Subject: Servo motor for our linear axes

Hello,

We build linear axes for one large electronics manufacturer. They reopen the price every year, so we need an AC servo motor that is ours to buy on a drawing. We take 50,000 a year. It belongs at the cheaper end of the middle range, and every part should still be cheap to make in the third year.

Rating: 400 W at 3000 rpm, 1.27 N m continuous, 3.82 N m peak and 6000 rpm at the top. Our 220 V three-phase drive gives 2.8 A continuous and 9 A peak. It also needs the absolute position within one turn, to at least 17 bits, over RS-485, from a 5 V, 100 mA supply. The axes lie level, so no holding brake.

It bolts to our existing 60 mm mounts: pilot 50 h7, 3 mm high, and four M5 socket screws on a 70 mm circle, fitted from the motor's side. The shaft is 14 h6, ends 30 mm from the mounting face, and has a 5 mm keyway, 3 mm deep, and an M5 thread in its end. Belts load it with 245 N sideways at mid-length, and couplings push it inward with 74 N. Bearings should last 15,000 hours at that load and 3000 rpm.

The body may be nominally 60 mm square and reach 110 mm behind the mounting face. Connections may stand up to 15 mm above one side, leads excepted. The motor rides on a moving beam, so keep it under 1.25 kg.

It works in rooms up to 40 °C, on an aluminium plate of at least 250 x 250 x 6 mm. Coolant mist and wash-down call for IP65, plugs excepted. Our harness takes Mini-Universal MATE-N-LOK plugs with pin contacts, four-way for power and nine-way for the encoder, on leads of at least 250 mm.

Regards,
Purchasing and Engineering

---

**What the brief fixes**

Flange, shaft, plugs and drive currents are given. The rating agrees with itself: 1.27 N m × 314 rad/s = 399 W. The real choices are how to get that torque from 2.8 A inside 60 mm, how to carry the belt, and how to seal and connect the motor cheaply.

**1. Torque in a 60 mm square**

I choose twelve wound teeth and ten NdFeB magnets on the rotor's surface. The core is 29 mm long and the stator bore 33.8 mm.

- The magnets are 3.1 mm high and face a 0.6 mm gap, so the field is about 1.2 T × 3.1/3.7 = 1.0 T. One magnet sends 1.0 T × 7.6 × 28.7 mm = 0.22 mWb through a tooth.
- Four coils of 58 turns make a phase: 232 × 0.22 mWb × 0.93 = 0.047 Wb. At 2.8 A that gives 1.5 × 5 × 0.047 × 3.96 = 1.40 N m before leakage and saturation. I estimate 1.28 N m after them, and 3.87 N m at 9 A.
- Fewer turns would miss 1.27 N m. At 6000 rpm 58 turns induce about 170 V; 75 turns would induce 220 V and leave the drive nothing.

Ferrite magnets are cheaper but give about a third of the flux. The core would grow to about 87 mm and the motor to 155 mm behind the face, against 110 allowed.

**2. Getting 58 turns into the slot**

A one-piece stator ring has fewer pieces. But a winding needle needs a free lane as wide as the 2 mm slot mouth. Each half slot then keeps 16.2 of its 23.6 mm². The liner takes about 3 of that, and 58 wires of 0.55 mm over the enamel need 15.

So the stator is twelve separate segments, each wound in the open and then closed into a ring. The sheets are 0.5 mm M400-50A. Two PBT-GF30 V0 insulators and two polyester liners keep each coil off the iron.

Segments leave 24 wire ends. Each end is wrapped on a pin, and one ring-shaped board joins them all, so nobody routes crossovers by hand.

**3. Holding stator and magnets when warm**

The stator is shrunk into the housing, 0.09 mm tight. From 20 to 100 °C aluminium outgrows steel by 56 × 11e-6 × 80 = 0.05 mm, so I don't rely on the shrink alone. An epoxy bond takes the torque at 3820/28 = 136 N over about 4300 mm², and a 2 mm spring pin backs it up.

At 6000 rpm a 4.6 g magnet pulls outward with about 27 N. The bond carries this easily (0.12 MPa; warm epoxy holds over 1). If it fails, the 0.15 mm stainless sleeve holds all ten at about 10 of its 200 MPa. Air of 0.4 mm remains between sleeve and stator.

**4. The belt's pull on the bearings**

The bearing centres lie 7.7 and 62 mm behind the mounting face. With 245 N at 15 mm in front, the front bearing carries 245 × 77/54.3 = 347 N and the rear one 102 N.

- **Front: 6002.** With the preload at its highest, 89 N, the equivalent load is 0.56 × 347 + 1.9 × 89 = 363 N. At C = 5.6 kN that gives (5600/363)³ = 3670 million turns, or 20,000 h. The slimmer 6902, with 4.35 kN, stays under 11,000 h.
- **Rear: 6001.** It locates the shaft, and the 74 N push lands on a solid shoulder. With preload its equivalent load is about 326 N, which gives 21,000 h.
- The front outer ring slides under a wave washer, because housing and shaft grow differently.

The C45 shaft sees its highest bending stress at the relief under the front bearing's rear edge: 5210 N mm on 14.6 mm diameter, or 17 MPa. Tripled at the notch, that is 51 of the roughly 250 MPa C45 endures.

**5. A body that leaves room for M5 heads**

The housing is extruded 6063-T6, 49 mm long. Its corner flutes clear the 8.5 mm screw heads by 0.5 mm, and the wall is 2 mm at the flats. A die-cast tube would need draft: even 1° over 49 mm is 0.9 mm, nearly half that wall. Steel of the same section would add about 190 g, more than the 150 g between my estimate and the limit.

The two ends have bearing seats, and the front one ribs and pockets, so both are die-cast A380, turned where they fit. Each has a spigot in the 56 mm bore and four M3 screws.

**6. Position, read without contact**

A 10 mm magnet on the shaft's tail turns 1.8 mm from a 21-bit angle sensor. The sensor and its RS-485 driver aren't in the model yet. An optical disc would need clean assembly and close setting of disc and reader. The magnet may run 0.3 mm off the sensor's centre, and the stacked fits stay near 0.2. The hub is brass, so it does not short the magnet's field.

**7. Sealing, and a power lead that plugs on**

An FKM lip seal closes the front. O-rings on both spigots have 0.8 mm of room for a 1 mm cord. The gaskets under the power cap and encoder cover go from 1 to 0.8 mm, set by hard feet round the screws.

Soldering the power lead inside would mean closing the motor round it. Instead, the cap itself is a plug: three pins drop through a slot in the housing into a socket on the star board. The earth contact meets with about 5 mm to go, the phases with about 3 mm. A damaged lead comes off with four M2 screws.

**Making 50,000 a year**

- Extrusion for the housing: one section, then boring and tapping.
- Die casting for both ends: 2.5 to 3.5° of draft and even walls.
- Stamping dies for the sheets; 2.9 million rotor sheets a year pay for them.
- Injection moulding for insulators, carrier, cover, outlet, cap, contact holder and hood: walls mostly 1 to 2 mm, with thick corners cored.
- Turning for shaft and magnet hub; the shaft's seats are ground.
- Bought: bearings, magnets, seals, circlips, screws, contacts, plugs, cable and warning label.

**Assembly and service**

1. Set the spring pin in the housing. Wind the segments, close the ring and drop it into the housing at 150 °C. The bore grows 0.17 mm, which clears the fit.
2. Solder the star board and varnish the winding.
3. Fit the earth pin, then the rear shield with its bearing.
4. Guide the rotor in from the front and fit its circlip through the shield's 24 mm hole.
5. Fit wave washer, front flange and seal.
6. Fit magnet hub, carrier and encoder board.
7. Plug in the encoder lead and close the cover. A service loop lets the cover stand 60 mm away.
8. Plug on the power cap, stick the warning label on the housing's side, then fit plugs and hood.

**Check against the brief**

- Continuous and peak torque: to be tested, with the continuous one probably just missed. The estimates have only 1 % in hand, and the lip seal's drag usually takes more. The core must grow to cover it; 13 mm of length are free.
- 6000 rpm on 220 V: to be tested; about 170 V induced.
- Mounting and shaft sizes: met, with pilot 50 h7 × 3, M5 holes on 70, shaft 14 h6 × 30, keyway 5 × 3 and M5 end thread.
- Bearing life of 15,000 h: to be tested. Fatigue allows 20,000 h at the worse bearing, but the grease runs at nearly 100 °C: its grade must be named and its life worked out. Seal life is to be tested too.
- Body: met, nominally 60 mm square, with 0.1 mm of label on one side, and 96.8 of 110 mm long over the cover's screw heads.
- Height of connections: met, 13.0 of 15 mm.
- Mass: estimated 1.1 kg, to be weighed.
- Position: not shown. 21 bits are planned against 17, but the chips' noise and current must be added up. Accuracy and the 100 mA limit are to be tested.
- IP65: to be tested, and the ageing of the NBR O-rings at 98 °C to be worked out.
- Leads and plugs: met, about 300 mm each against 250, with the plugs asked for.
- Heat at 40 °C: to be tested. Copper loses 3 × 2.8² × 1.65 Ω = 39 W cold and about 55 W at 130 °C. I estimate 98 °C at the housing and 130 °C at the winding's hottest spot. The wire takes 155 °C, but PET liners usually only 130 °C, so a class F film must replace them.
- Cost: not costed; quotes for 50,000 a year are needed before release.

**Weak spots still open**

- The housing is too hot to touch at full load, and the encoder works in air of about 85 °C. A 25 mm hot-surface label on the housing's side warns of this, but it keeps no hand away. The axis also needs a guard wherever hands can reach the housing, open enough for air to keep cooling the motor. That need is missed: a body of 60 mm square leaves no room for a guard on the motor, so its place, distance and openings have to be worked out on the moving beam. The model doesn't have this guard.
- An outward pull above the lowest preload, 43 N, can shift the shaft 0.1 mm, with tolerances over 0.4, until the circlips stop it.
- The power lead leaves forward, 27 mm short of the mounting plane, so on the 250 mm plate it must turn within a 24 mm radius. Leads this thick usually need 26 mm, so the cap's exit must point sideways.

design.py (build123d, millimetres) builds the pieces and their assembly, and ends with product, the parts list, where each made piece names the folder of its shop programs. Its other words: bodies: what moves as one, the first standing still; joins: how the copies of a body hold; joints: a tree, each at 0 in the pose drawn; flexible: thin and springy; cables: drawn only; order: each copy with the way it comes from, and how far; show: about six seconds of the product at work; stands: false if it is held, hung or bolted down; mounted: what a wall, door or bench holds; part_of: the larger machine; in_place: wound, tied or threaded where it sits; yearly: how many are made in a year; spec: the ratings, loads, sizes and flows of such a product; drives: what moves each axis; tools: tool points with their payload; tolerances: datums, sizes and fits that matter, by piece. Part 1 of 3:

FILE: design.py
"""AC servo motor: 60 mm frame, 400 W, 220 V, 3000 rpm, twelve slots and ten poles, with shaft seal and magnetic absolute encoder."""

from math import cos, radians, sin, tan

from build123d import *


# Fits and common features
DRAFT, PIN_DRAFT, CAST_DRAFT = 1, 0.5, 3.5
LEAD_IN, PILOT_PLAY, CLIP_PLAY, BEARING_PRESS, CORE_PRESS, STATOR_SHRINK, GLUE_GAP = 0.3, 0.02, 0.05, 0.01, 0.04, 0.09, 0.06
M2, M2_CLEAR, M3, M3_CLEAR, TAPPING_PILOT, TAPPING_CLEAR = 2, 2.4, 3, 3.4, 1.7, 2.5
GASKET_T, GASKET_FITTED, GASKET_LAND, GASKET_PLAY = 1, 0.8, 1.5, 0.2
PUNCH_R, MOULD_PLAY = 0.25, 0.2

# Body outline
FRAME, FLAT, FLUTE_R, EDGE_R = 60, 40, 4.5, 2  # the flutes clear the 8.5 heads of ISO 4762 M5 mounting screws
AXIS_Z = FRAME / 2
SCREW_ALONG, SCREW_OUT = 16.5, 26.5
NOTCH_W = 7

# Front flange: the 60 mm servo mounting face, pilot 50 h7 and four holes for M5 on a 70 circle
PILOT_D, PILOT_H, BOLT_CIRCLE, MOUNT_HOLE = 50, 3, 70, 5.5
PILOT_RELIEF_W, PILOT_RELIEF_D = 0.6, 49.5
EAR_T, EAR_R, FLANGE_T, FLANGE_NOTCH_DEPTH = 6.5, 4, 7.5, 4
SEAL_D, SEAL_W, SEAL_LIP_D, SEAL_RIM, SEAL_GROOVE, SEAL_RIB, SEAL_ANGLE = 28, 4, 18, 1.5, 2, 0.6, 65
SEAL_GRIP, SEAL_STOP_D = 0.2, 25
SPIGOT_L, SPIGOT_BORE, SPIGOT_BEVEL = 3, 50.6, 1.3  # the bevel keeps the spigots 1.5 clear of live parts
ORING_BORE, ORING_CORD, GROOVE_D, GROOVE_W, GROOVE_AT = 54, 1, 54.4, 1.3, 0.6
BOSS_D, BOSS_END, POCKET_FLOOR, RIBS, RIB_T, CAST_R = 37, 10, 1.5, 8, 2, 1

# Housing
HOUSING_L = 49
HOUSING_BORE, LAND_BORE, REAR_SEAT_L = 56, 54.6, 3.5  # the stator stops against the land
TAP_DEPTH, TAP_DRILL, TAP_DRILL_DEPTH, TIP_ROOM = 7.5, 2.5, 9.5, 4
KEY_X, KEY_D, KEY_L, KEY_SLIT, KEY_WALL = -39.5, 2, 4, 0.3, 0.4  # an ISO 8752 spring pin keys the stator
LABEL_SIDE, LABEL_R, LABEL_T = 25, 1.5, 0.1  # the housing is too hot to touch at full load

# Rear shield
SHIELD_X, SHIELD_T, SHIELD_DRAFT = -FLANGE_T - HOUSING_L, 4.5, 2.5
SHIELD_RECESS, HUB_D, HUB_FRONT, HUB_PILOT_L, HUB_TAIL_D, HUB_END, HUB_HOLE = 0.5, 35, 1.5, 2.5, 34, 11.5, 24

# Bearings as bore, outside, width and the inner ring's outside; circlips to DIN 472 and DIN 471 as groove, groove width, thickness and band
FRONT_BEARING, FRONT_BEARING_X = (15, 32, 9, 20.4), -3.2  # 6002
REAR_BEARING, REAR_BEARING_X = (12, 28, 8, 17.1), -58  # 6001
BALL_D, RACEWAY, RING_GAP = 4.8, 0.4, 0.25
BORE_CLIP, SHAFT_CLIP = (29.4, 1.3, 1.2, 2.8), (11.5, 1.1, 1, 1.8)
# The wave washer has 71 N/mm and gives 78 N; its room is 1.05 to 1.7 over all tolerances, which leaves 89 to 43 N
WAVE_OD, WAVE_ID, WAVE_T, WAVE_ROOM, WAVE_FREE, WAVES = 31.5, 25.5, 0.4, 1.2, 2.3, 3
FRONT_SEAT_X, COLLAR_X = FRONT_BEARING_X + WAVE_ROOM, FRONT_BEARING_X - FRONT_BEARING[2]
REAR_SEAT_X = REAR_BEARING_X - REAR_BEARING[2]

# Stator: twelve segments, each wound by itself before the ring is closed; places along a tooth count from the motor's axis
SLOTS, SHEET_T, SHEETS, END_SHEETS, STACK_X = 12, 0.5, 58, 5, -15.5
STACK_L, SLOT_PITCH = SHEETS * SHEET_T, 360 / SLOTS
STACK_END_X, STACK_MID_X = STACK_X - STACK_L, STACK_X - STACK_L / 2
STATOR_D, STATOR_BORE = HOUSING_BORE + STATOR_SHRINK, 33.8
TOOTH_W, SHOE_AT, YOKE_AT, SLOT_MOUTH = 4.8, 17.8, 24.9, 2
TONGUE_AT, TONGUE_R, KEY_GROOVE_W, KEY_GROOVE_AT = 27.15, 0.7, 2.1, 27.3

# Insulation: skirts go 2.3 into the slots, under liners that overhang the iron, so that the shortest path from wire to iron is 2.7
LINER_T, LINER_R, LINER_FLAP, LINER_OVERHANG, LINER_PLAY = 0.2, 0.4, 2, 3, 0.02
SKIRT_L, SKIRT_T, SKIRT_REACH, INSULATOR_PLAY, INSULATOR_BORE, CROWN_H, CROWN_R = 2.3, 0.8, 2.7, 0.05, 34, 1.2, 0.8
INNER_CHEEK_H, OUTER_CHEEK_H, CHEEK_T, CHEEK_BEVEL, START_GROOVE, START_GROOVE_AT = 3.4, 4.7, 1, 2.5, 0.6, -1
LEDGE_AT, LEDGE_W, LEDGE_LIFT, COIL_PIN_AT, COIL_PIN_SPAN, COIL_PIN_D, COIL_PIN_L, COIL_PIN_IN = 15.6, 6.6, 1, 16.6, 4.4, 0.7, 5.3, 1.8
COIL_PINS = [(COIL_PIN_AT, side * COIL_PIN_SPAN / 2) for side in (-1, 1)]  # start and finish

# Winding: 58 turns, 0.55 over the enamel, nested in layers of 12, 11, 12, 10, 8 and 5; six layers build 2.9, and bulge at the ends
COIL_W, COIL_BUILD, WIRE_D = 6.6, 3.2, 0.5
COIL_IN = (SHOE_AT + YOKE_AT - COIL_W) / 2
# All coils are alike. The star board joins them in this order, and feeds the forward ones at their start and the others at their finish
PHASES, FORWARD = {"U": (1, 0, 6, 7), "V": (3, 2, 8, 9), "W": (4, 5, 11, 10)}, (0, 3, 4, 7, 8, 11)
STAR_D, STAR_BORE, STAR_T, STAR_FLAT, STAR_HOLE = 51.4, 21, 1.2, 23, 0.9
STAR_X = STACK_END_X - OUTER_CHEEK_H

# Shaft: 14 h6 with a DIN 6885 keyway 5 N9 x 3 and an M5 centre
SHAFT_D, SHAFT_END, SEAL_LAND_X, SEAL_RAMP, SHAFT_CHAMFER = 14, 30, 3.3, 1, 0.5
KEYWAY_W, KEYWAY_DEPTH, KEYWAY_X, KEYWAY_ANGLE = 5, 3, 9.5, 203
END_THREAD, END_THREAD_L, END_DRILL, END_DRILL_L, END_CENTRE, TAIL_CENTRE = 5, 10, 4.2, 12.5, 6, 3
COLLAR_D, CORE_BORE, NECK_D, NECK_X, JOURNAL_END_X = 19, 16, 15.5, -48.5, -68.5
TAIL_D, TAIL_X, TAIL_FLAT, RELIEF_W, RELIEF_DEPTH = 8, -74, 0.5, 1.1, 0.2

# Rotor
POLES, CORE_FLAT, CORE_RIB_W, CORE_RIB_TOP, CORE_HOLE, CORE_HOLE_CIRCLE = 10, 13.2, 0.8, 14.4, 2.5, 22
MAGNET_W, MAGNET_R, SLEEVE_D, SLEEVE_T, BALANCE_D, BALANCE_BORE, BALANCE_T = 7.6, 16.3, 33, 0.15, 30, 16.1, 1.5

# Encoder
MAGNET_HUB_D, MAGNET_HUB_L, MAGNET_HUB_BORE_L, MAGNET_HUB_VENT, SET_SCREW_AT, SET_SCREW_L = 15, 10, 6, 4, 3, 4
SENSOR_MAGNET_D, SENSOR_MAGNET_T = 10, 2.5  # 1.8 from the sensor it gives about 80 mT, of the 30 to 1000 that this takes
CARRIER_X = SHIELD_X - SHIELD_T
CARRIER_BORE, CARRIER_WALL, CARRIER_DECK, CARRIER_H, CARRIER_EYE = 35.1, 2, 17.5, 20.5, 17
FOOT_SPAN, FOOT_W, POST_CIRCLE, POST_D, POST_ANGLES, DOWEL_ANGLES, DOWEL_D, DOWEL_HOLE = 46, 6, 28, 4.6, (0, 180), (90, 310), 1.85, 2
PEG_AT, PEG_D, PEG_L, PEG_HOLE, PEG_HOLE_L = 22, 2.3, 1.5, 2.5, 2
BOARD_D, BOARD_T, BOARD_FLAT, SOCKET_DOWN = 38, 1.6, 15, 14.1
BOARD_X = CARRIER_X - CARRIER_H
SOCKET_SIZE, BOARD_PLUG_SIZE, BOARD_PLUG_IN, BOARD_PLUG_PITCH = (9.5, 4, 4.2), (7.5, 5.5, 3), 3.2, 1.25  # JST GH
SERVICE_LOOP_R = 9

# Encoder cover and its cable outlet
COVER_X, COVER_L, COVER_EDGE_R, COVER_NOTCH_DEPTH = CARRIER_X - GASKET_FITTED, 32, 1, 4.5
COVER_WALL, COVER_FOOT_D, COVER_CORE_D, COVER_CORE_IN, COVER_CABLE_HOLE, COVER_PAD_W, COVER_PAD_T, COVER_PILOT_L = 2, 5.6, 5, 0.7, 6, 5, 5.8, 5
OUTLET_X, OUTLET_L, OUTLET_W, OUTLET_H, OUTLET_SLOPE, OUTLET_R, OUTLET_DRAFT = -85.4, 12.5, 26, 6.5, 16, 1, 3
OUTLET_SCREW_SPAN, OUTLET_SEAT, OUTLET_COUNTERBORE, NOZZLE_D, NOZZLE_TOP_D, NOZZLE_H, NOZZLE_BLEND = 19, 3.6, 5, 11.8, 7, 11.5, 18
OUTLET_SEAL_D, OUTLET_SEAL_BORE, OUTLET_SEAL_L, OUTLET_RECESS, OUTLET_RECESS_L = 8, 5, 2.5, 9.6, 2
OUTLET_CORE_W, OUTLET_CORE_L, OUTLET_CORE_SPAN, CABLE_PLAY = 1.2, 8.5, 12.6, 0.3

# Power cap
CAP_L, CAP_W, CAP_H, CAP_ROOF_W, CAP_LEDGE_H, CAP_LEDGE_L, CAP_R = 28, 29, 12.2, 20.5, 7.6, 6.5, 1
CAP_X, CAP_Z = SHIELD_X + CAP_L / 2, FRAME + GASKET_FITTED
CAP_SCREWS_X, CAP_SCREW_Y, CAP_NOTCH_W, CAP_EXIT_D, CAP_EXIT_H = (-10.7, 6.7), 11.5, 5, 8, 5.2
CAP_SCREWS = [(x, side * CAP_SCREW_Y) for x in CAP_SCREWS_X for side in (-1, 1)]
CAP_WALL, CAP_FOOT_D, CAP_BOSS_WALL, CAP_CORE_D, CAP_CORE_IN = 1.8, 4, 1.5, 3, 3.3
CAP_CORES = [(CAP_L / 2 - CAP_CORE_IN, side * (CAP_W / 2 - CAP_CORE_IN)) for side in (-1, 1)]
BUSH_FLANGE_D, BUSH_LIP_T = 10, 1.2
BUSH_GRIP, BUSH_FLANGE_T, CRIMP_L, CRIMP_T, CRIMP_BITE = 0.2, 1.5, 2.5, 1, 0.4
BUSH_X = CAP_X + CAP_L / 2 - CAP_WALL - CAP_EXIT_H * tan(radians(DRAFT))
POWER_RING_X = BUSH_X - BUSH_FLANGE_T - CRIMP_L

# The cap is the power lead's plug: three pins go down into a socket on the star board, and a sleeve meets the earth pin first
PHASE_PITCH, PHASE_PIN_D, PHASE_PIN_IN, PHASE_PIN_FLOAT, BARREL_D, BARREL_L, PHASE_BARREL_H = 5, 1, 3.5, 0.3, 2, 4, 5.3
POWER_SOCKET_SIZE, POWER_SOCKET_FUNNEL, SOCKET_CONTACT_W, CONTACT_GRIP = (14, 4.3, 2.6), 0.5, 2.2, 0.04
SOCKET_MOUTH = Plane((0, 0, POWER_SOCKET_SIZE[2] / 2), x_dir=(1, 0, 0), z_dir=(0, 1, 0))
PHASE_PIN_X = STAR_X - STAR_T - POWER_SOCKET_SIZE[2] / 2
HOLDER_W, HOLDER_H, HOLDER_REAR, HOLDER_FLOOR, HOLDER_WALL, BARRIER_L, FORK_H, FORK_T = 14.6, 6.4, 2.7, 1, 1.2, 5, 11, 1.6
NOSE_T, NOSE_L = 3, FRAME / 2 - STAR_FLAT - LEAD_IN
LEAD_SLOT_L, LEAD_SLOT_W = HOLDER_W + 2 * MOULD_PLAY, NOSE_T + 2 * MOULD_PLAY
EARTH_AT, EARTH_TURN, EARTH_STUD_L, EARTH_HEX, EARTH_HEX_H, EARTH_PIN_D, EARTH_PIN_L = (-44.7, 9.5), -65, 3.4, 5, 1.6, 2, 5.5
EARTH_SLEEVE_D, EARTH_SLEEVE_L, EARTH_SLEEVE_UP, LOCK_D, LOCK_T, LOCK_HOLE = 3, 6.8, 2.4, 6, 0.4, 3.2

# Plugs: Mini-Universal MATE-N-LOK, 4.14 pitch
PLUG_PITCH, PLUG_L, PLUG_BODY_L, PLUG_RIM, PLUG_FLANGE, PLUG_FLANGE_T, SILO_W, SILO_R, SILO_KEY_R, CAVITY_D = 4.14, 23.7, 14, 0.8, 0.7, 1.2, 4, 0.5, 1.9, 3.2
LATCH_W, LATCH_T, LATCH_GAP = 3.5, 1.2, 1.6
PIN_AT, PIN_BARREL_L, PIN_L, PIN_D = 4, 9, 17, 1.4
HOOD_L, HOOD_W, HOOD_H, HOOD_TAIL_H, HOOD_TAPER_L, HOOD_R, HOOD_DRAFT = 26, 22, 9.5, 6.5, 18, 1, 3
HOOD_SCREW_X, HOOD_SCREW_Y, HOOD_SEAT = -15, 6.5, 3
HOOD_WALL, HOOD_RIB, HOOD_BOSS_D, HOOD_GRIP, HOOD_PLAY = 1.5, 1.2, 6, 0.6, 0.2
HOOD_FRONT = PLUG_FLANGE_T + HOOD_PLAY + HOOD_WALL
HOOD_RING_X = HOOD_FRONT - HOOD_L + HOOD_WALL + HOOD_PLAY
POWER_PLUG = Location((-55.5, 44.5, 77.7), (137, -7, -14))
SIGNAL_PLUG = Location((-73.5, 23, 79.3), (117, 18, 9))

# Leads, coiled as delivered
POWER_D, SIGNAL_D = 6.5, 5.5
POWER_BORE, SIGNAL_BORE, POWER_CORE, SIGNAL_CORE = 4.3, 3.4, 1.5, 0.8
POWER_STRIP, SIGNAL_STRIP, SHRINK_L, SHRINK_T, SHRINK_FLARE = 5, 14, 14, 0.3, 2
POWER_START, SIGNAL_START = (-36.8, 0, CAP_Z + CAP_EXIT_H), (OUTLET_X, 0, 54.5)
POWER_WAY = [(-26, 0, POWER_START[2]), (-7, -2, 66.5), (4, -9.5, 64.5), (11, -22, 59), (11, -34, 52.5), (7, -45, 47), (-7, -56, 41.5), (-31, -61.5, 40),
             (-57, -60.5, 44), (-88, -49, 52), (-109, -28, 63), (-116.5, 0, 72), (-110, 22, 76), (-93, 36, 82)]
SIGNAL_WAY = [(OUTLET_X, 0, 69.5), (-81, 1, 77), (-73, 3, 83), (-57, 6, 90), (-35, 8, 94.5), (-16, 7, 91.5), (-6.5, 3.5, 82.5), (-4, -4.5, 72), (-5.5, -13, 66.5),
              (-11, -21, 62), (-31, -32.5, 52), (-62, -36, 45.5), (-86, -36, 44.5), (-102, -29.5, 49), (-112, -9, 57), (-109, 8, 65)]

# Cable tie, drawn up until it presses on both jackets
TIE = Location((-1.2, -8.1, 66.3), (131, 11, -24))
TIE_W, TIE_T, TIE_LOOP_L, TIE_LOOP_W, TIE_SPREAD, TIE_HEAD, TIE_HEAD_AT = 2.5, 1, 14.5, 10.5, 34, 4.5, -13.5
TIE_TAIL = [(-23, -1, 4.5, 35, 2.5), (-76, -13, 23.5, 35, 2.5), (-81, -15, 26.5, 35, 1)]  # place, twist and width of each section
TIE_TOOTH_PITCH, TIE_TOOTH_W, TIE_TOOTH_DEPTH, TIE_TEETH = 0.8, 1.5, 0.3, 6

FROM_BASE = (Align.CENTER, Align.CENTER, Align.MIN)
FROM_END = (Align.MIN, Align.CENTER, Align.CENTER)


def polar(radius, angle):
    return radius * cos(radians(angle)), radius * sin(radians(angle))


def pinwheel(hand, inset=0):
    """One screw place on each side of the body; the other hand gives the mirrored four."""
    along, out = hand * (SCREW_ALONG - inset), SCREW_OUT - inset
    return [(along, out), (-out, along), (-along, -out), (out, -along)]


def body_outline(inset=0):
    """The square body, fluted at its corners for the mounting screws."""
    with BuildSketch() as outline:
        Rectangle(FRAME - 2 * inset, FLAT - 2 * inset)
        Rectangle(FLAT - 2 * inset, FRAME - 2 * inset)
        fillet(outline.vertices().sort_by_distance((0, 0))[:4], FLUTE_R + inset)
        if inset < EDGE_R:
            fillet(outline.vertices().sort_by_distance((0, 0))[-8:], EDGE_R - inset)
    return outline.sketch


def ring(outside, bore):
    with BuildSketch() as outline:
        Circle(outside / 2)
        Circle(bore / 2, mode=Mode.SUBTRACT)
    return outline.sketch


def half_section(*corners):
    """A closed outline of (diameter, z) corners, to be revolved about Z."""
    with BuildSketch(Plane.XZ) as outline:
        Polygon(*[(d / 2, z) for d, z in corners], align=None)
    return outline.sketch


def spigot_section(face, root):
    """A shield's spigot with its O-ring groove, pointing down from the face that seats on the housing."""
    d, end, groove, lean = HOUSING_BORE - PILOT_PLAY, face - SPIGOT_L, face - GROOVE_AT, 2 * tan(radians(CAST_DRAFT))
    return half_section((d, root), (d, groove), (GROOVE_D, groove), (GROOVE_D, groove - GROOVE_W), (d, groove - GROOVE_W), (d, end + LEAD_IN),
                        (d - 2 * LEAD_IN, end), (SPIGOT_BORE + 2 * SPIGOT_BEVEL, end), (SPIGOT_BORE - lean * SPIGOT_BEVEL, end + SPIGOT_BEVEL), (SPIGOT_BORE - lean * (root - end), root))


def flange_casting():
    """The flange's shape before its bores and holes are cut."""
    lean = 2 * tan(radians(CAST_DRAFT))
    boss_root, spigot_root = BOSS_D + lean * (BOSS_END - FLANGE_T), SPIGOT_BORE - lean * SPIGOT_L
    with BuildPart() as casting:
        with BuildSketch(Plane.XY.offset(-EAR_T)):
            RectangleRounded(FRAME, FRAME, EAR_R)
        extrude(amount=EAR_T, taper=CAST_DRAFT)
        extrude(Pos(Z=-FLANGE_T) * body_outline(), amount=FLANGE_T - EAR_T)
        Cylinder(PILOT_D / 2, PILOT_H, align=FROM_BASE)
        chamfer(casting.edges().sort_by(Axis.Z)[-1], LEAD_IN)
        revolve(spigot_section(-FLANGE_T, -FLANGE_T), Axis.Z)
        revolve(half_section((0, -FLANGE_T), (boss_root, -FLANGE_T), (BOSS_D, -BOSS_END), (0, -BOSS_END)), Axis.Z)
        # Pockets between ribs keep the wall even
        with BuildSketch(Plane((0, 0, -FLANGE_T), z_dir=(0, 0, -1))) as pockets:
            add(ring(spigot_root - CAST_R, boss_root + CAST_R))
            with PolarLocations(BOSS_D / 2, RIBS):
                Rectangle(BOSS_D / 2, RIB_T, mode=Mode.SUBTRACT)
            fillet(pockets.vertices(), 2 * CAST_R)
        extrude(amount=POCKET_FLOOR - FLANGE_T, taper=CAST_DRAFT, mode=Mode.SUBTRACT)
        fillet(casting.edges().filter_by_position(Axis.Z, -POCKET_FLOOR - LEAD_IN, -POCKET_FLOOR + LEAD_IN), CAST_R)
        # Open notches sink the screw heads below the mounting face
        with BuildSketch(Plane.XY.offset(-FLANGE_NOTCH_DEPTH)):
            with PolarLocations(0, 4), Locations((SCREW_ALONG, SCREW_OUT + NOTCH_W / 2)):
                SlotCenterToCenter(NOTCH_W, NOTCH_W, rotation=90)
        extrude(amount=FLANGE_NOTCH_DEPTH, taper=-CAST_DRAFT, mode=Mode.SUBTRACT)
    return casting.part


def make_front_flange():
    seat, seal_floor = FRONT_BEARING[1], PILOT_H - SEAL_W
    with BuildPart() as flange:
        add(flange_casting())
        revolve(half_section((0, PILOT_H), (SEAL_D + 2 * LEAD_IN, PILOT_H), (SEAL_D, PILOT_H - 2 * LEAD_IN), (SEAL_D, seal_floor), (SEAL_STOP_D, seal_floor),
                             (SEAL_STOP_D, FRONT_SEAT_X), (seat, FRONT_SEAT_X), (seat, LEAD_IN - BOSS_END), (seat + 2 * LEAD_IN, -BOSS_END), (0, -BOSS_END)),
                Axis.Z, mode=Mode.SUBTRACT)
        extrude(ring(PILOT_D, PILOT_RELIEF_D), amount=PILOT_RELIEF_W, mode=Mode.SUBTRACT)
        with PolarLocations(BOLT_CIRCLE / 2, 4, 45):
            Hole(MOUNT_HOLE / 2)
        with Locations(pinwheel(1)):
            Hole(M3_CLEAR / 2)
    return flange.part


def make_housing():
    mouth, ramp, shoulder, seat = HOUSING_BORE + 2 * LEAD_IN, GROOVE_AT, -FLANGE_T - STACK_END_X, HOUSING_L - REAR_SEAT_L
    with BuildPart() as housing:
        extrude(body_outline(), amount=HOUSING_L)
        revolve(half_section((0, 0), (mouth, 0), (HOUSING_BORE, ramp), (HOUSING_BORE, shoulder), (LAND_BORE, shoulder), (LAND_BORE, seat), (HOUSING_BORE, seat),
                             (HOUSING_BORE, HOUSING_L - ramp), (mouth, HOUSING_L), (0, HOUSING_L)), Axis.Z, mode=Mode.SUBTRACT)
        # Four threads at each end for the shields, and room for the tips of the cover's screws
        for end, hand in ((Plane.XY.rotated((0, 180, 0)), 1), (Plane.XY.offset(HOUSING_L), -1)):
            with Locations(end), Locations(pinwheel(hand)):
                CounterBoreHole(TAP_DRILL / 2, M3 / 2, TAP_DEPTH, TAP_DRILL_DEPTH)
        with Locations((0, 0, HOUSING_L)), Locations(pinwheel(1)):
            Hole(M3_CLEAR / 2, TIP_ROOM)
        # The threads for the cap, and under it the slot for its pins, the earth pin's thread and the key's hole
        with BuildSketch(Plane.XZ.offset(-FRAME / 2)):
            with Locations([(y, -FLANGE_T - CAP_X - x) for x, y in CAP_SCREWS]):
                Circle(M2 / 2)
            with Locations((0, -FLANGE_T - PHASE_PIN_X)):
                SlotOverall(LEAD_SLOT_L, LEAD_SLOT_W)
            with Locations((-EARTH_AT[1], -FLANGE_T - EARTH_AT[0])):
                Circle(M3 / 2)
            with Locations((0, -FLANGE_T - KEY_X)):
                Circle(KEY_D / 2)
        extrude(amount=FRAME / 4, mode=Mode.SUBTRACT)
    return housing.part


def shield_casting():
    """The rear shield's shape before its bore and holes are cut."""
    lean, pilot_end = 2 * tan(radians(CAST_DRAFT)), SHIELD_T + HUB_PILOT_L
    recess = SPIGOT_BORE - lean * SPIGOT_L
    with BuildPart() as casting:
        extrude(body_outline(), amount=SHIELD_T)
        draft(casting.faces().filter_by(Plane.XY, reverse=True), Plane.XY, SHIELD_DRAFT)
        revolve(spigot_section(0, 0), Axis.Z)
        revolve(half_section((0, 0), (recess, 0), (recess - lean * SHIELD_RECESS, SHIELD_RECESS), (0, SHIELD_RECESS)), Axis.Z, mode=Mode.SUBTRACT)
        revolve(half_section((0, -HUB_FRONT), (HUB_D, -HUB_FRONT), (HUB_D + lean * (HUB_FRONT + SHIELD_RECESS), SHIELD_RECESS), (HUB_D, SHIELD_T),
                             (HUB_D, pilot_end - (HUB_D - HUB_TAIL_D) / 2), (HUB_TAIL_D, pilot_end), (HUB_TAIL_D, HUB_END - LEAD_IN),
                             (HUB_TAIL_D - 2 * LEAD_IN, HUB_END), (0, HUB_END)), Axis.Z)
        fillet(casting.edges().filter_by_position(Axis.Z, SHIELD_RECESS - PILOT_PLAY, SHIELD_RECESS + PILOT_PLAY), CAST_R / 2)
    return casting.part


def make_rear_shield():
    seat, floor, groove = REAR_BEARING[1], SHIELD_X - REAR_SEAT_X, SHIELD_X - REAR_BEARING_X - BORE_CLIP[2] - CLIP_PLAY
    groove_d, groove_w = BORE_CLIP[:2]
    with BuildPart() as shield:
        add(shield_casting())
        revolve(half_section((0, -HUB_FRONT), (seat + 2 * LEAD_IN, -HUB_FRONT), (seat, LEAD_IN - HUB_FRONT), (seat, groove), (groove_d, groove), (groove_d, groove + groove_w),
                             (seat, groove + groove_w), (seat, floor), (HUB_HOLE, floor), (HUB_HOLE, HUB_END), (0, HUB_END)), Axis.Z, mode=Mode.SUBTRACT)
        with Locations(pinwheel(-1)):
            Hole(M3_CLEAR / 2)
        with GridLocations(FOOT_SPAN, 0, 2, 1):
            Hole(M2 / 2)
        with Locations(pinwheel(1)):
            Hole(M3 / 2)
        with Locations((0, PEG_AT, SHIELD_T)):
            Hole(PEG_HOLE / 2, PEG_HOLE_L)
            with Locations((0, 0, -PEG_HOLE_L)):
                Cone(0, PEG_HOLE / 2, PEG_HOLE / 2 / tan(radians(59)), align=(Align.CENTER, Align.CENTER, Align.MAX), mode=Mode.SUBTRACT)
    return shield.part


def sector(play=0):
    """One segment's share of the ring, with its tooth along X."""
    with BuildSketch() as share:
        with Locations((play / sin(radians(SLOT_PITCH / 2)), 0)):
            Polygon((0, 0), polar(FRAME, -SLOT_PITCH / 2), polar(FRAME, SLOT_PITCH / 2), align=None)
    return share.sketch


def half_slots():
    """The room for the coil on both sides of a tooth."""
    with BuildSketch() as slots:
        with Locations(((SHOE_AT + YOKE_AT) / 2, 0)), GridLocations(0, 3 * TOOTH_W, 1, 2):
            RectangleRounded(YOKE_AT - SHOE_AT, 2 * TOOTH_W, PUNCH_R)
    return slots.sketch


def skirt_room(play=0):
    """The strips on both sides of a tooth that the insulator's skirts lie in."""
    with BuildSketch() as room:
        with Locations((YOKE_AT + SKIRT_T + play, 0)), GridLocations(0, TOOTH_W - SKIRT_T + SKIRT_REACH, 1, 2):
            RectangleRounded(YOKE_AT, SKIRT_T + SKIRT_REACH + 2 * play, PUNCH_R, align=(Align.MAX, Align.CENTER))
    return room.sketch


def make_stator_lamination():
    """One sheet of a segment: a tongue and a groove set it to its neighbours, and the groove in its back takes the winder's chuck and the key."""
    with BuildPart() as sheet:
        with BuildSketch():
            add(ring(STATOR_D, STATOR_BORE))
            add(sector(), mode=Mode.INTERSECT)
            add(half_slots(), mode=Mode.SUBTRACT)
            with PolarLocations(SHOE_AT, SLOTS, SLOT_PITCH / 2):
                Rectangle(TOOTH_W, SLOT_MOUTH, mode=Mode.SUBTRACT)
            for side, mode in ((1, Mode.ADD), (-1, Mode.SUBTRACT)):
                with Locations(Rot(Z=side * SLOT_PITCH / 2) * Pos(TONGUE_AT, -TONGUE_R / 2)):
                    Circle(TONGUE_R, mode=mode)
            with Locations((KEY_GROOVE_AT, 0)):
                RectangleRounded(KEY_L, KEY_GROOVE_W, PUNCH_R, align=(Align.MIN, Align.CENTER), mode=Mode.SUBTRACT)
        extrude(amount=SHEET_T)
    return sheet.part


def make_end_lamination():
    """The outer sheets of a stack stand back from the slots, to make room for the insulators' skirts."""
    with BuildPart() as sheet:
        add(make_stator_lamination())
        extrude(skirt_room(INSULATOR_PLAY), amount=SHEET_T, mode=Mode.SUBTRACT)
    return sheet.part


def below_middle(along_tooth, gap):
    """The point that lies a gap short of the slot's middle plane."""
    half = radians(SLOT_PITCH / 2)
    return Vector(along_tooth, along_tooth * tan(half) - gap / cos(half))


def liner_corners(inset=0):
    """The liner's outer face, or one further in: long flap, yoke, flank, shoe, and the short flap that the long one laps over."""
    long, short, yoke, flank, shoe = LINER_PLAY + inset, LINER_T + 2 * LINER_PLAY + inset, YOKE_AT - inset, TOOTH_W / 2 + inset, SHOE_AT + inset
    return [below_middle(SHOE_AT + LINER_R, long), below_middle(yoke, long), Vector(yoke, flank), Vector(shoe, flank),
            below_middle(shoe, short), below_middle(SHOE_AT + LINER_FLAP, short)]


def make_slot_liner():
    """It wraps one side of a coil all round, so that two flaps lie between phases; its flank is cut back where the wire turns."""
    flank = STACK_L / 2 + CROWN_H - CROWN_R
    with BuildPart() as liner:
        with BuildSketch():
            with BuildLine():
                for inset in (0, LINER_T):
                    FilletPolyline(*liner_corners(inset), radius=LINER_R - inset)
                for end in (0, -1):
                    Line(liner_corners()[end], liner_corners(LINER_T)[end])
            make_face()
        extrude(amount=STACK_L / 2 + LINER_OVERHANG, both=True)
        with Locations([(0, 0, side * (flank + LINER_OVERHANG)) for side in (-1, 1)]):
            Box(FRAME, TOOTH_W + 2 * LINER_R, 2 * LINER_OVERHANG, mode=Mode.SUBTRACT)
    return liner.part


def insulator_plan(start, end):
    """An insulator's outline between two places along the tooth."""
    with BuildSketch() as plan:
        add(sector(INSULATOR_PLAY))
        Circle(INSULATOR_BORE / 2, mode=Mode.SUBTRACT)
        with Locations((start, 0)):
            Rectangle(end - start, FRAME, align=(Align.MIN, Align.CENTER), mode=Mode.INTERSECT)
    return plan.sketch


def make_front_insulator():
    plan = insulator_plan(0, YOKE_AT + CHEEK_T)
    with BuildPart() as insulator:
        # The crown that the wire turns over
        with BuildSketch(Plane.YZ.offset(SHOE_AT)) as crown:
            Rectangle(TOOTH_W, CROWN_H, align=(Align.CENTER, Align.MIN))
            fillet(crown.vertices().group_by(Axis.Y)[-1], CROWN_R)
        extrude(amount=YOKE_AT - SHOE_AT)
        # The cheeks hold the coil in, and the outer ones carry the star board
        extrude(insulator_plan(YOKE_AT, YOKE_AT + CHEEK_T), amount=OUTER_CHEEK_H, taper=PIN_DRAFT)
        with BuildSketch(Plane.YZ):
            Trapezoid(2 * (below_middle(YOKE_AT, 0).Y - CHEEK_BEVEL + OUTER_CHEEK_H), OUTER_CHEEK_H, 45, align=(Align.CENTER, Align.MIN))
        extrude(amount=FRAME, mode=Mode.INTERSECT)
        extrude(insulator_plan(0, SHOE_AT), amount=INNER_CHEEK_H, taper=PIN_DRAFT)
        # The skirts straddle the end sheets, flush with the slots of the other sheets
        with BuildSketch():
            add(skirt_room())
            add(plan, mode=Mode.INTERSECT)
            with Locations(((SHOE_AT + YOKE_AT) / 2, 0)), GridLocations(0, 3 * TOOTH_W, 1, 2):
                Rectangle(YOKE_AT - SHOE_AT, 2 * TOOTH_W, mode=Mode.SUBTRACT)
        extrude(amount=-SKIRT_L)
    return insulator.part


def make_rear_insulator():
    with BuildPart() as insulator:
        add(make_front_insulator())
        # A ledge is moulded round the coil's two pins, and the wire's start runs down a groove to the first layer
        with Locations((LEDGE_AT, 0, LEDGE_LIFT)):
            Box((INSULATOR_BORE / 2 + SHOE_AT) / 2 - LEDGE_AT, LEDGE_W, INNER_CHEEK_H - LEDGE_LIFT, align=(Align.MIN, Align.CENTER, Align.MIN))
        with Locations((0, 0, INNER_CHEEK_H)), Locations(COIL_PINS):
            Hole(COIL_PIN_D / 2, COIL_PIN_IN)
        with Locations((SHOE_AT, START_GROOVE_AT, CROWN_H)):
            Box(2 * START_GROOVE, START_GROOVE, INNER_CHEEK_H, align=FROM_BASE, mode=Mode.SUBTRACT)
    return insulator.part


def make_coil_pin():
    with BuildPart() as pin:
        Cylinder(COIL_PIN_D / 2, COIL_PIN_L, align=FROM_BASE)
        chamfer(pin.edges().sort_by(Axis.Z)[-1], COIL_PIN_D / 4)
    return pin.part


def make_coil():
    """The turns of one tooth as one body"""
    across, along, flap = TOOTH_W + 2 * LINER_T, STACK_L + 2 * CROWN_H, LINER_T + 2 * LINER_PLAY
    lapped = [(x, below_middle(x, 2 * flap).Y - across / 2) for x in (COIL_IN, SHOE_AT + LINER_FLAP + LINER_T)]
    full = (across / 2 + COIL_BUILD - below_middle(0, flap).Y) / tan(radians(SLOT_PITCH / 2))
    with BuildPart() as coil:
        for x, build in (*lapped, (full, COIL_BUILD), (COIL_IN + COIL_W, COIL_BUILD)):
            with BuildSketch(Plane.YZ.offset(x)):
                RectangleRounded(across + 2 * build, along + 2 * build, CROWN_R + build)
        loft(ruled=True)
        with BuildSketch(Plane.YZ):
            RectangleRounded(across + 2 * LINER_PLAY, along, CROWN_R)
        extrude(amount=YOKE_AT, mode=Mode.SUBTRACT)
    return coil.part


def make_stator_key():
    with BuildPart() as pin:
        extrude(ring(KEY_D, KEY_D - 2 * KEY_WALL), amount=KEY_L)
        chamfer(pin.edges().filter_by(GeomType.CIRCLE).group_by(SortBy.RADIUS)[-1], KEY_WALL / 2)
        Box(KEY_D, KEY_SLIT, 2 * KEY_L, align=FROM_END, mode=Mode.SUBTRACT)
    return pin.part


def make_star_board():
    with BuildPart() as board:
        with BuildSketch():
            add(ring(STAR_D, STAR_BORE))
            with Locations((0, STAR_FLAT)):
                Rectangle(STAR_D, STAR_D, align=(Align.CENTER, Align.MIN), mode=Mode.SUBTRACT)
        extrude(amount=STAR_T)
        with PolarLocations(0, SLOTS), Locations(COIL_PINS):
            Hole(STAR_HOLE / 2)
    return board.part


def socket_cavity():
    with BuildPart() as cavity, Locations((0, -POWER_SOCKET_FUNNEL, 0)):
        Box(SOCKET_CONTACT_W, PHASE_PIN_IN, SOCKET_CONTACT_W, align=(Align.CENTER, Align.MAX, Align.MIN))
    return cavity.part


def make_power_socket():
    with BuildPart() as socket:
        Box(*POWER_SOCKET_SIZE, align=(Align.CENTER, Align.MAX, Align.MIN))
        with GridLocations(PHASE_PITCH, 0, len(PHASES), 1):
            add(socket_cavity(), mode=Mode.SUBTRACT)
        with Locations(SOCKET_MOUTH), GridLocations(PHASE_PITCH, 0, len(PHASES), 1):
            CounterSinkHole(PHASE_PIN_D / 2, PHASE_PIN_D / 2 + POWER_SOCKET_FUNNEL, PHASE_PIN_IN)
    return socket.part


def make_socket_contact():
    """A box contact, with its spring leaves as one tight bore"""
    with BuildPart() as contact:
        add(socket_cavity())
        with Locations(SOCKET_MOUTH):
            Hole((PHASE_PIN_D - CONTACT_GRIP) / 2)
    return contact.part


def shaft_outline():
    """The shaft's (diameter, z) corners: from its end to the collar, and from its tail to the collar."""
    front, rear, core, tail = FRONT_BEARING[0] + BEARING_PRESS, REAR_BEARING[0] + BEARING_PRESS, CORE_BORE + CORE_PRESS, TAIL_D - PILOT_PLAY
    drive_end = [(SHAFT_D - 2 * SHAFT_CHAMFER, SHAFT_END), (SHAFT_D, SHAFT_END - SHAFT_CHAMFER), (SHAFT_D, SEAL_LAND_X + SEAL_RAMP), (front, SEAL_LAND_X),
                 (front, COLLAR_X), (COLLAR_D, COLLAR_X)]
    encoder_end = [(tail - 2 * LEAD_IN, TAIL_X), (tail, TAIL_X + LEAD_IN), (tail, JOURNAL_END_X), (rear - 2 * LEAD_IN, JOURNAL_END_X), (rear, JOURNAL_END_X + LEAD_IN),
                   (rear, REAR_BEARING_X), (NECK_D, REAR_BEARING_X), (NECK_D, NECK_X - SEAL_RAMP), (core, NECK_X), (core, STACK_X + BALANCE_T), (COLLAR_D, STACK_X + BALANCE_T)]
    return drive_end, encoder_end


def shaft_grooves():
    """Root diameter, rear flank and width of the two grinding reliefs and the circlip's groove."""
    return [(FRONT_BEARING[0] - 2 * RELIEF_DEPTH, COLLAR_X, RELIEF_W), (REAR_BEARING[0] - 2 * RELIEF_DEPTH, REAR_BEARING_X - RELIEF_W, RELIEF_W),
            (SHAFT_CLIP[0], REAR_SEAT_X - SHAFT_CLIP[2] - CLIP_PLAY, SHAFT_CLIP[1])]


def make_shaft():
    drive_end, encoder_end = shaft_outline()
    with BuildPart() as shaft:
        revolve(half_section((0, SHAFT_END), *drive_end, *encoder_end[::-1], (0, TAIL_X)), Axis.Z)
        for root, flank, width in shaft_grooves():
            extrude(Pos(Z=flank) * ring(COLLAR_D, root), amount=width, mode=Mode.SUBTRACT)
        # The threaded centre and the plain one carry the shaft while it is turned and ground
        with Locations((0, 0, SHAFT_END)):
            CounterBoreHole(END_DRILL / 2, END_THREAD / 2, END_THREAD_L, END_DRILL_L)
        for centre, face, way in ((END_CENTRE, SHAFT_END, -1), (TAIL_CENTRE, TAIL_X, 1)):
            revolve(half_section((0, face), (centre, face), (0, face + way * centre / 2 / tan(radians(30)))), Axis.Z, mode=Mode.SUBTRACT)
        with BuildSketch(Plane.YZ.offset(SHAFT_D / 2 - KEYWAY_DEPTH)):
            with Locations((0, SHAFT_END)):
                SlotOverall(2 * (SHAFT_END - KEYWAY_X), KEYWAY_W, rotation=90)
        extrude(amount=KEYWAY_DEPTH, mode=Mode.SUBTRACT)
        # A flat for the magnet hub's set screw
        with Locations((TAIL_D / 2 - TAIL_FLAT, 0, TAIL_X)):
            Box(TAIL_D, TAIL_D, 2 * (JOURNAL_END_X - TAIL_X - SHAFT_CHAMFER), align=FROM_END, mode=Mode.SUBTRACT)
    return shaft.part


def rotor_corners():
    """The rotor sheet's outline: a flat for each magnet, and a rib between neighbours."""
    half = radians(180 / POLES)
    root = (CORE_FLAT - CORE_RIB_W / 2 * sin(half)) / cos(half)
    rib = [(root, -CORE_RIB_W / 2), (CORE_RIB_TOP, -CORE_RIB_W / 2), (CORE_RIB_TOP, CORE_RIB_W / 2), (root, CORE_RIB_W / 2)]
    return [tuple(Vector(corner).rotate(Axis.Z, (k + 0.5) * 360 / POLES))[:2] for k in range(POLES) for corner in rib]


def make_rotor_lamination():
    with BuildPart() as sheet:
        with BuildSketch() as outline:
            Polygon(*rotor_corners(), align=None)
            fillet(outline.vertices().sort_by_distance((0, 0))[-2 * POLES:], PUNCH_R)
        extrude(amount=SHEET_T)
        Hole(CORE_BORE / 2)
        with PolarLocations(CORE_HOLE_CIRCLE / 2, POLES, 180 / POLES):
            Hole(CORE_HOLE / 2)
    return sheet.part


def make_rotor_magnet():
    with BuildPart() as magnet:
        with BuildSketch():
            Rectangle(MAGNET_W, MAGNET_W, align=(Align.MIN, Align.CENTER))
            with Locations((-CORE_FLAT, 0)):
                Circle(MAGNET_R, mode=Mode.INTERSECT)
        extrude(amount=STACK_L / 2 - SLEEVE_T, both=True)
    return magnet.part


def tube(outside, bore, length):
    with BuildPart() as piece:
        extrude(ring(outside, bore), amount=length)
    return piece.part


def make_rotor_sleeve():
    return tube(SLEEVE_D, SLEEVE_D - 2 * SLEEVE_T, STACK_L)


def make_balance_ring():
    return tube(BALANCE_D, BALANCE_BORE, BALANCE_T)


def make_inner_ring(bearing):
    bore, _, width, race = bearing
    with BuildPart() as inner:
        extrude(ring(race, bore), amount=width)
        with Locations((0, 0, width / 2)):
            Torus((race + BALL_D) / 2 - RACEWAY, (BALL_D + GLUE_GAP) / 2, mode=Mode.SUBTRACT)
    return inner.part


def make_outer_ring(bearing):
    """The outer ring with its seals and balls as one body"""
    _, outside, width, race = bearing
    with BuildPart() as outer:
        Cylinder(outside / 2, width, align=FROM_BASE)
        chamfer(outer.edges().filter_by(GeomType.CIRCLE), LEAD_IN)
        Hole(race / 2 + RING_GAP)
        with Locations((0, 0, width / 2)):
            Torus((race + BALL_D) / 2 - RACEWAY, BALL_D / 2)
    return outer.part


def make_circlip(clip, way):
    """way: 1 stands out of a shaft's groove, -1 into a bore."""
    groove, _, thickness, band = clip
    middle = groove / 2 + way * band / 2
    with BuildPart() as circlip:
        with BuildSketch():
            add(ring(2 * middle + band, 2 * middle - band))
            eyes = [polar(groove / 2 + way * 0.75 * band, side * 18) for side in (-1, 1)]
            with Locations(eyes):
                Circle(0.7 * band)
                Circle(0.35 * band, mode=Mode.SUBTRACT)
            Polygon((0, 0), polar(groove, -8), polar(groove, 8), align=None, mode=Mode.SUBTRACT)
        extrude(amount=thickness)
    return circlip.part


def make_wave_washer():
    """Drawn at its free height, which stands into the flange and the bearing by its squeeze."""
    rise, steps = (WAVE_FREE - WAVE_T) / 2, 12
    with BuildPart() as wave:
        for k in range(steps + 1):
            with BuildSketch(Plane.XZ.rotated((0, 0, k * 360 / WAVES / steps))):
                with Locations(((WAVE_OD + WAVE_ID) / 4, rise * sin(radians(k * 360 / steps)))):
                    Rectangle((WAVE_OD - WAVE_ID) / 2, WAVE_T)
        loft()
    with BuildPart() as washer:
        with PolarLocations(0, WAVES):
            add(wave.part)
    return washer.part


def make_shaft_seal():
    lip, rim, clear = FRONT_BEARING[0] - 2 * SEAL_GRIP, SEAL_D - 2 * SEAL_RIM, FRONT_BEARING[0] + 1
    with BuildPart() as seal:
        revolve(half_section((clear, 0), (SEAL_LIP_D, 0), (SEAL_LIP_D + SEAL_GROOVE, SEAL_GROOVE), (rim - SEAL_RIB, SEAL_GROOVE), (rim, 0), (SEAL_D + SEAL_GRIP, 0),
                             (SEAL_D + SEAL_GRIP, SEAL_W - LEAD_IN), (SEAL_D - 2 * LEAD_IN, SEAL_W), (clear, SEAL_W), (lip, 0.75 * SEAL_W), (clear, SEAL_W / 2), (lip, LEAD_IN)), Axis.Z)
        with Locations((0, 0, SEAL_RIB)), PolarLocations((SEAL_LIP_D + rim) / 4, 4):
            Box((rim - SEAL_LIP_D) / 2, SEAL_RIB, SEAL_GROOVE, align=FROM_BASE)
    return seal.part


def make_o_ring():
    with BuildPart() as o_ring:
        Torus((ORING_BORE + ORING_CORD) / 2, ORING_CORD / 2)
    return o_ring.part


def make_magnet_hub():
    pocket = SENSOR_MAGNET_D + GLUE_GAP
    with BuildPart() as hub:
        Cylinder(MAGNET_HUB_D / 2, MAGNET_HUB_L, align=FROM_BASE)
        Cylinder(TAIL_D / 2, MAGNET_HUB_BORE_L, align=FROM_BASE, mode=Mode.SUBTRACT)
        with Locations((0, 0, MAGNET_HUB_L)):
            CounterBoreHole(MAGNET_HUB_VENT / 2, pocket / 2, SENSOR_MAGNET_T)
        rims = hub.edges().group_by(Axis.Z)
        chamfer(rims[0] + rims[-1], LEAD_IN)
        with Locations(Plane.YZ.offset(MAGNET_HUB_D / 2)), Locations((0, SET_SCREW_AT)):
            Hole(M3 / 2, MAGNET_HUB_D / 2)
    return hub.part


def make_sensor_magnet():
    with BuildPart() as magnet:
        Cylinder(SENSOR_MAGNET_D / 2, SENSOR_MAGNET_T, align=FROM_BASE)
    return magnet.part


def posts(angles):
    return [polar(POST_CIRCLE / 2, angle) for angle in angles]


def make_encoder_carrier():
    outside, ceiling, lean = CARRIER_BORE + 2 * CARRIER_WALL, CARRIER_DECK - CARRIER_WALL, 2 * tan(radians(DRAFT))
    with BuildPart() as carrier:
        revolve(half_section((0, 0), (outside, 0), (outside - lean * CARRIER_DECK, CARRIER_DECK), (0, CARRIER_DECK)), Axis.Z)
        fillet(carrier.edges().filter_by(GeomType.CIRCLE).sort_by(Axis.Z)[-1], CARRIER_WALL)
        with BuildSketch():
            RectangleRounded(FOOT_SPAN + FOOT_W, FOOT_W, CARRIER_WALL)
            RectangleRounded(FOOT_W, PEG_AT + FOOT_W / 2, CARRIER_WALL, align=(Align.CENTER, Align.MIN))
        extrude(amount=CARRIER_WALL, taper=DRAFT)
        # A peg under the third foot lets the carrier seat one way only
        with Locations((0, PEG_AT, -PEG_L)):
            Cylinder(PEG_D / 2, PEG_L, align=FROM_BASE)
        chamfer(carrier.edges().sort_by(Axis.Z)[0], LEAD_IN)
        revolve(half_section((0, 0), (CARRIER_BORE + 2 * LEAD_IN, 0), (CARRIER_BORE, LEAD_IN), (CARRIER_BORE, HUB_PILOT_L),
                             (CARRIER_BORE - lean * (ceiling - HUB_PILOT_L), ceiling), (0, ceiling)), Axis.Z, mode=Mode.SUBTRACT)
        fillet(carrier.edges(Select.LAST).filter_by(GeomType.CIRCLE).sort_by(Axis.Z)[-1], CARRIER_WALL / 2)
        Hole(CARRIER_EYE / 2)
        with GridLocations(FOOT_SPAN, 0, 2, 1):
            Hole(M2_CLEAR / 2)
        # Two posts take the board's screws, and two unevenly set dowels let it go on one way only
        with BuildSketch(Plane.XY.offset(CARRIER_DECK)):
            with Locations(posts(POST_ANGLES)):
                Circle(POST_D / 2)
            with Locations(posts(DOWEL_ANGLES)):
                Circle((DOWEL_D + POST_D) / 4)
        extrude(amount=CARRIER_H - CARRIER_DECK, taper=DRAFT)
        with Locations((0, 0, CARRIER_H)), Locations(posts(DOWEL_ANGLES)):
            Cylinder(DOWEL_D / 2, BOARD_T + LEAD_IN, align=FROM_BASE)
        chamfer(carrier.edges().group_by(Axis.Z)[-1], LEAD_IN)
        with Locations(posts(POST_ANGLES)):
            Hole(TAPPING_PILOT / 2)
    return carrier.part


def make_encoder_board():
    with BuildPart() as board:
        with BuildSketch():
            Circle(BOARD_D / 2)
            with Locations((0, -BOARD_FLAT)):
                Rectangle(BOARD_D, BOARD_D, align=(Align.CENTER, Align.MAX), mode=Mode.SUBTRACT)
        extrude(amount=BOARD_T)
        with Locations(posts(POST_ANGLES)):
            Hole(TAPPING_CLEAR / 2)
        with Locations(posts(DOWEL_ANGLES)):
            Hole(DOWEL_HOLE / 2)
    return board.part


def make_board_plug():
    with BuildPart() as plug:
        with Locations((0, BOARD_PLUG_IN, SOCKET_SIZE[2] / 2)):
            Box(*BOARD_PLUG_SIZE, align=(Align.CENTER, Align.MAX, Align.CENTER))
    return plug.part


def make_board_socket():
    with BuildPart() as socket:
        Box(*SOCKET_SIZE, align=(Align.CENTER, Align.MIN, Align.MIN))
        add(make_board_plug(), mode=Mode.SUBTRACT)
    return socket.part


def cover_notches(wall=0):
    """The corners that the cover leaves open over the rear shield's screws."""
    with BuildSketch() as notches:
        with PolarLocations(0, 4), Locations((-SCREW_ALONG - NOTCH_W / 2, SCREW_OUT + NOTCH_W / 2)):
            RectangleRounded(2 * (NOTCH_W + wall), 2 * (NOTCH_W + wall), NOTCH_W / 2 + wall)
    return notches.sketch


def cover_room():
    """The cover's inside at its open end."""
    boss = COVER_FOOT_D / 2 + GASKET_LAND
    with BuildSketch() as room:
        add(body_outline(COVER_WALL))
        add(cover_notches(COVER_WALL), mode=Mode.SUBTRACT)
        with PolarLocations(0, 4), Locations((SCREW_ALONG + boss, SCREW_OUT + boss)):
            RectangleRounded(4 * boss, 4 * boss, boss, mode=Mode.SUBTRACT)
        fillet(room.vertices().group_by(lambda corner: round(max(abs(corner.X), abs(corner.Y)), 3))[-1], COVER_EDGE_R)
    return room.sketch


def make_encoder_cover():
    outlet_at, floor = COVER_X - OUTLET_X, COVER_L - COVER_WALL
    top = Plane((0, FRAME / 2, outlet_at), x_dir=(1, 0, 0), z_dir=(0, 1, 0))
    with BuildPart() as cover:
        extrude(body_outline(), amount=COVER_L)
        draft(cover.faces().filter_by(Plane.XY, reverse=True), Plane.XY, DRAFT)
        fillet(cover.edges().group_by(Axis.Z)[-1], COVER_EDGE_R)
        extrude(cover_room(), amount=floor, taper=DRAFT, mode=Mode.SUBTRACT)
        extrude(cover_notches(), amount=COVER_NOTCH_DEPTH, taper=DRAFT, mode=Mode.SUBTRACT)
        # The columns behind the notches are cored out
        with BuildSketch(Plane.XY.offset(COVER_NOTCH_DEPTH)):
            with Locations(pinwheel(-1, COVER_CORE_IN)):
                Circle(COVER_CORE_D / 2)
        extrude(amount=floor - COVER_NOTCH_DEPTH, taper=DRAFT, mode=Mode.SUBTRACT)
        # Each screw clamps through a foot, which sets the gasket's squeeze
        with Locations((0, 0, -GASKET_FITTED)), Locations(pinwheel(1)):
            Cylinder(COVER_FOOT_D / 2, GASKET_FITTED, align=FROM_BASE)
            Cone(M3_CLEAR / 2 + COVER_L * tan(radians(PIN_DRAFT)), M3_CLEAR / 2, GASKET_FITTED + COVER_L, align=FROM_BASE, mode=Mode.SUBTRACT)
        # A level seat for the outlet, and pads inside that keep its screw holes blind
        with BuildSketch(top):
            RectangleRounded(OUTLET_W, OUTLET_L, OUTLET_R)
        extrude(amount=-COVER_WALL / 2)
        with BuildSketch(Plane((0, FRAME / 2 - COVER_PAD_T, floor), x_dir=(-1, 0, 0), z_dir=(0, 0, -1))):
            with GridLocations(OUTLET_SCREW_SPAN + COVER_WALL / 2, 0, 2, 1):
                Rectangle(COVER_PAD_W + COVER_WALL / 2, COVER_PAD_T - COVER_WALL, align=(Align.CENTER, Align.MIN))
        extrude(amount=floor - outlet_at + COVER_PAD_W / 2, taper=DRAFT)
        with Locations(top):
            Hole(COVER_CABLE_HOLE / 2, COVER_PAD_T)
            with GridLocations(OUTLET_SCREW_SPAN, 0, 2, 1):
                Hole(TAPPING_PILOT / 2, COVER_PILOT_L)
    return cover.part


def make_cover_gasket():
    with BuildPart() as gasket:
        with BuildSketch():
            add(body_outline())
            add(cover_room(), mode=Mode.SUBTRACT)
            add(cover_notches(), mode=Mode.SUBTRACT)
        extrude(amount=GASKET_T)
        with Locations(pinwheel(1)):
            Hole((COVER_FOOT_D + GASKET_PLAY) / 2)
    return gasket.part


def crimp_hexagon(cable, play=0):
    """A crimp ring's outline, with two flats square to X."""
    with BuildSketch() as outline:
        RegularPolygon((cable + play) / 2 + CRIMP_T, 6, major_radius=False, rotation=30)
    return outline.sketch


def make_crimp_ring(cable):
    with BuildPart() as crimp:
        extrude(crimp_hexagon(cable), amount=CRIMP_L)
        Hole((cable - CRIMP_BITE) / 2)
    return crimp.part

def make_encoder_outlet():
    bore = (SIGNAL_D + CABLE_PLAY) / 2
    with BuildPart() as outlet:
        with BuildSketch():
            RectangleRounded(OUTLET_L, OUTLET_W, OUTLET_R)
        extrude(amount=NOZZLE_H, taper=OUTLET_DRAFT)
        split(bisect_by=Plane.XY.offset(OUTLET_H).rotated((0, OUTLET_SLOPE, 0)), keep=Keep.BOTTOM)
        fillet(outlet.faces().sort_by(Axis.Z)[-1].edges(), OUTLET_R / 2)
        # The nozzle sweeps up from the block into the lead
        with BuildSketch(Plane.XZ):
            with BuildLine():
                flare = RadiusArc((NOZZLE_D / 2, OUTLET_SEAT), (NOZZLE_TOP_D / 2, NOZZLE_H), NOZZLE_BLEND)
                Polyline(flare @ 1, (0, NOZZLE_H), (0, OUTLET_SEAT), flare @ 0)
            make_face()
        revolve(axis=Axis.Z)
        Cone(bore + NOZZLE_H * tan(radians(DRAFT)), bore, NOZZLE_H, align=FROM_BASE, mode=Mode.SUBTRACT)
        with BuildSketch(Plane.XY.offset(OUTLET_SEAT)):
            with GridLocations(0, OUTLET_SCREW_SPAN, 1, 2):
                Circle(OUTLET_COUNTERBORE / 2)
        extrude(amount=OUTLET_H, taper=-DRAFT, mode=Mode.SUBTRACT)
        with GridLocations(0, OUTLET_SCREW_SPAN, 1, 2):
            Hole(TAPPING_CLEAR / 2)
        # The seal's recess, and a cored slot to each side of it
        with BuildSketch():
            Circle(OUTLET_RECESS / 2)
            with GridLocations(0, OUTLET_CORE_SPAN, 1, 2):
                SlotOverall(OUTLET_CORE_L, OUTLET_CORE_W)
        extrude(amount=OUTLET_RECESS_L, taper=DRAFT, mode=Mode.SUBTRACT)
        # The lead's crimp ring lies in a hexagon pocket and presses on the seal: it stops pull, push and twist
        extrude(Pos(Z=OUTLET_RECESS_L) * crimp_hexagon(SIGNAL_D, MOULD_PLAY), amount=CRIMP_L, taper=DRAFT, mode=Mode.SUBTRACT)
    return outlet.part


def make_outlet_seal():
    return tube(OUTLET_SEAL_D, OUTLET_SEAL_BORE, OUTLET_SEAL_L)


def cap_room():
    """The power cap's inside at its open face, between the four screw bosses."""
    rear, front = CAP_FOOT_D / 2 + GASKET_LAND, CAP_NOTCH_W / 2 + CAP_BOSS_WALL
    with BuildSketch() as room:
        Rectangle(CAP_L - 2 * CAP_WALL, CAP_W - 2 * CAP_WALL)
        for x, boss in ((CAP_SCREWS_X[0] - rear, rear), (CAP_SCREWS_X[1] + front, front)):
            with Locations((x, 0)), GridLocations(0, 2 * (CAP_SCREW_Y + boss), 1, 2):
                RectangleRounded(4 * boss, 4 * boss, boss, mode=Mode.SUBTRACT)
        along, across = room.vertices().group_by(Axis.X), room.vertices().group_by(Axis.Y)
        fillet(along[0] + along[-1] + across[0] + across[-1], CAP_R)
    return room.sketch


def cap_body(plan, inset):
    """A plan raised to the cap's chamfered roof and stepped down to its ledge."""
    corner = inset * tan(radians(22.5))
    side = [(CAP_W / 2, 0), (CAP_W / 2, CAP_LEDGE_H - inset - corner - LEAD_IN), (CAP_ROOF_W / 2 - corner, CAP_H - inset)]
    step = CAP_LEDGE_L - CAP_L / 2 + inset
    with BuildPart() as body:
        extrude(plan, amount=CAP_H, taper=DRAFT)
        with BuildSketch(Plane.YZ):
            Polygon(*side, *[(-y, z) for y, z in side[::-1]], align=None)
        extrude(amount=CAP_L, both=True, mode=Mode.INTERSECT)
        with BuildSketch(Plane.XZ):
            Polygon((-CAP_L, CAP_LEDGE_H - inset), (step, CAP_LEDGE_H - inset), (step + LEAD_IN, CAP_H), (-CAP_L, CAP_H), align=None)
        extrude(amount=CAP_W, both=True, mode=Mode.SUBTRACT)
    return body.part


def cap_outline():
    with BuildSketch() as outline:
        RectangleRounded(CAP_L, CAP_W, CAP_R)
    return outline.sketch


def make_power_cap():
    with BuildPart() as cap:
        add(cap_body(cap_outline(), 0))
        add(cap_body(cap_room(), CAP_WALL), mode=Mode.SUBTRACT)
        with BuildSketch(Plane.XY.offset(CAP_LEDGE_H)):
            with Locations((CAP_SCREWS_X[1], 0)), GridLocations(0, 2 * CAP_SCREW_Y + CAP_NOTCH_W, 1, 2):
                SlotCenterToCenter(CAP_NOTCH_W, CAP_NOTCH_W, rotation=90)
        extrude(amount=CAP_H, taper=-DRAFT, mode=Mode.SUBTRACT)
        # Each screw clamps through a foot, which sets the gasket's squeeze
        with Locations((0, 0, -GASKET_FITTED)), Locations(CAP_SCREWS):
            Cylinder(CAP_FOOT_D / 2, GASKET_FITTED, align=FROM_BASE)
            Cone(M2_CLEAR / 2 + CAP_LEDGE_H * tan(radians(PIN_DRAFT)), M2_CLEAR / 2, GASKET_FITTED + CAP_LEDGE_H, align=FROM_BASE, mode=Mode.SUBTRACT)
        # The front corners are cored out
        with BuildSketch():
            with Locations(CAP_CORES):
                Circle(CAP_CORE_D / 2)
        extrude(amount=CAP_LEDGE_H - CAP_R, taper=DRAFT, mode=Mode.SUBTRACT)
        with Locations(Plane.YZ.offset(CAP_L / 2)), Locations((0, CAP_EXIT_H)):
            Hole(CAP_EXIT_D / 2, 2 * CAP_WALL)
    return cap.part


def make_cap_gasket():
    with BuildPart() as gasket:
        with BuildSketch():
            add(cap_outline())
            add(cap_room(), mode=Mode.SUBTRACT)
        extrude(amount=GASKET_T)
        with Locations(CAP_SCREWS):
            Hole((CAP_FOOT_D + GASKET_PLAY) / 2)
    return gasket.part
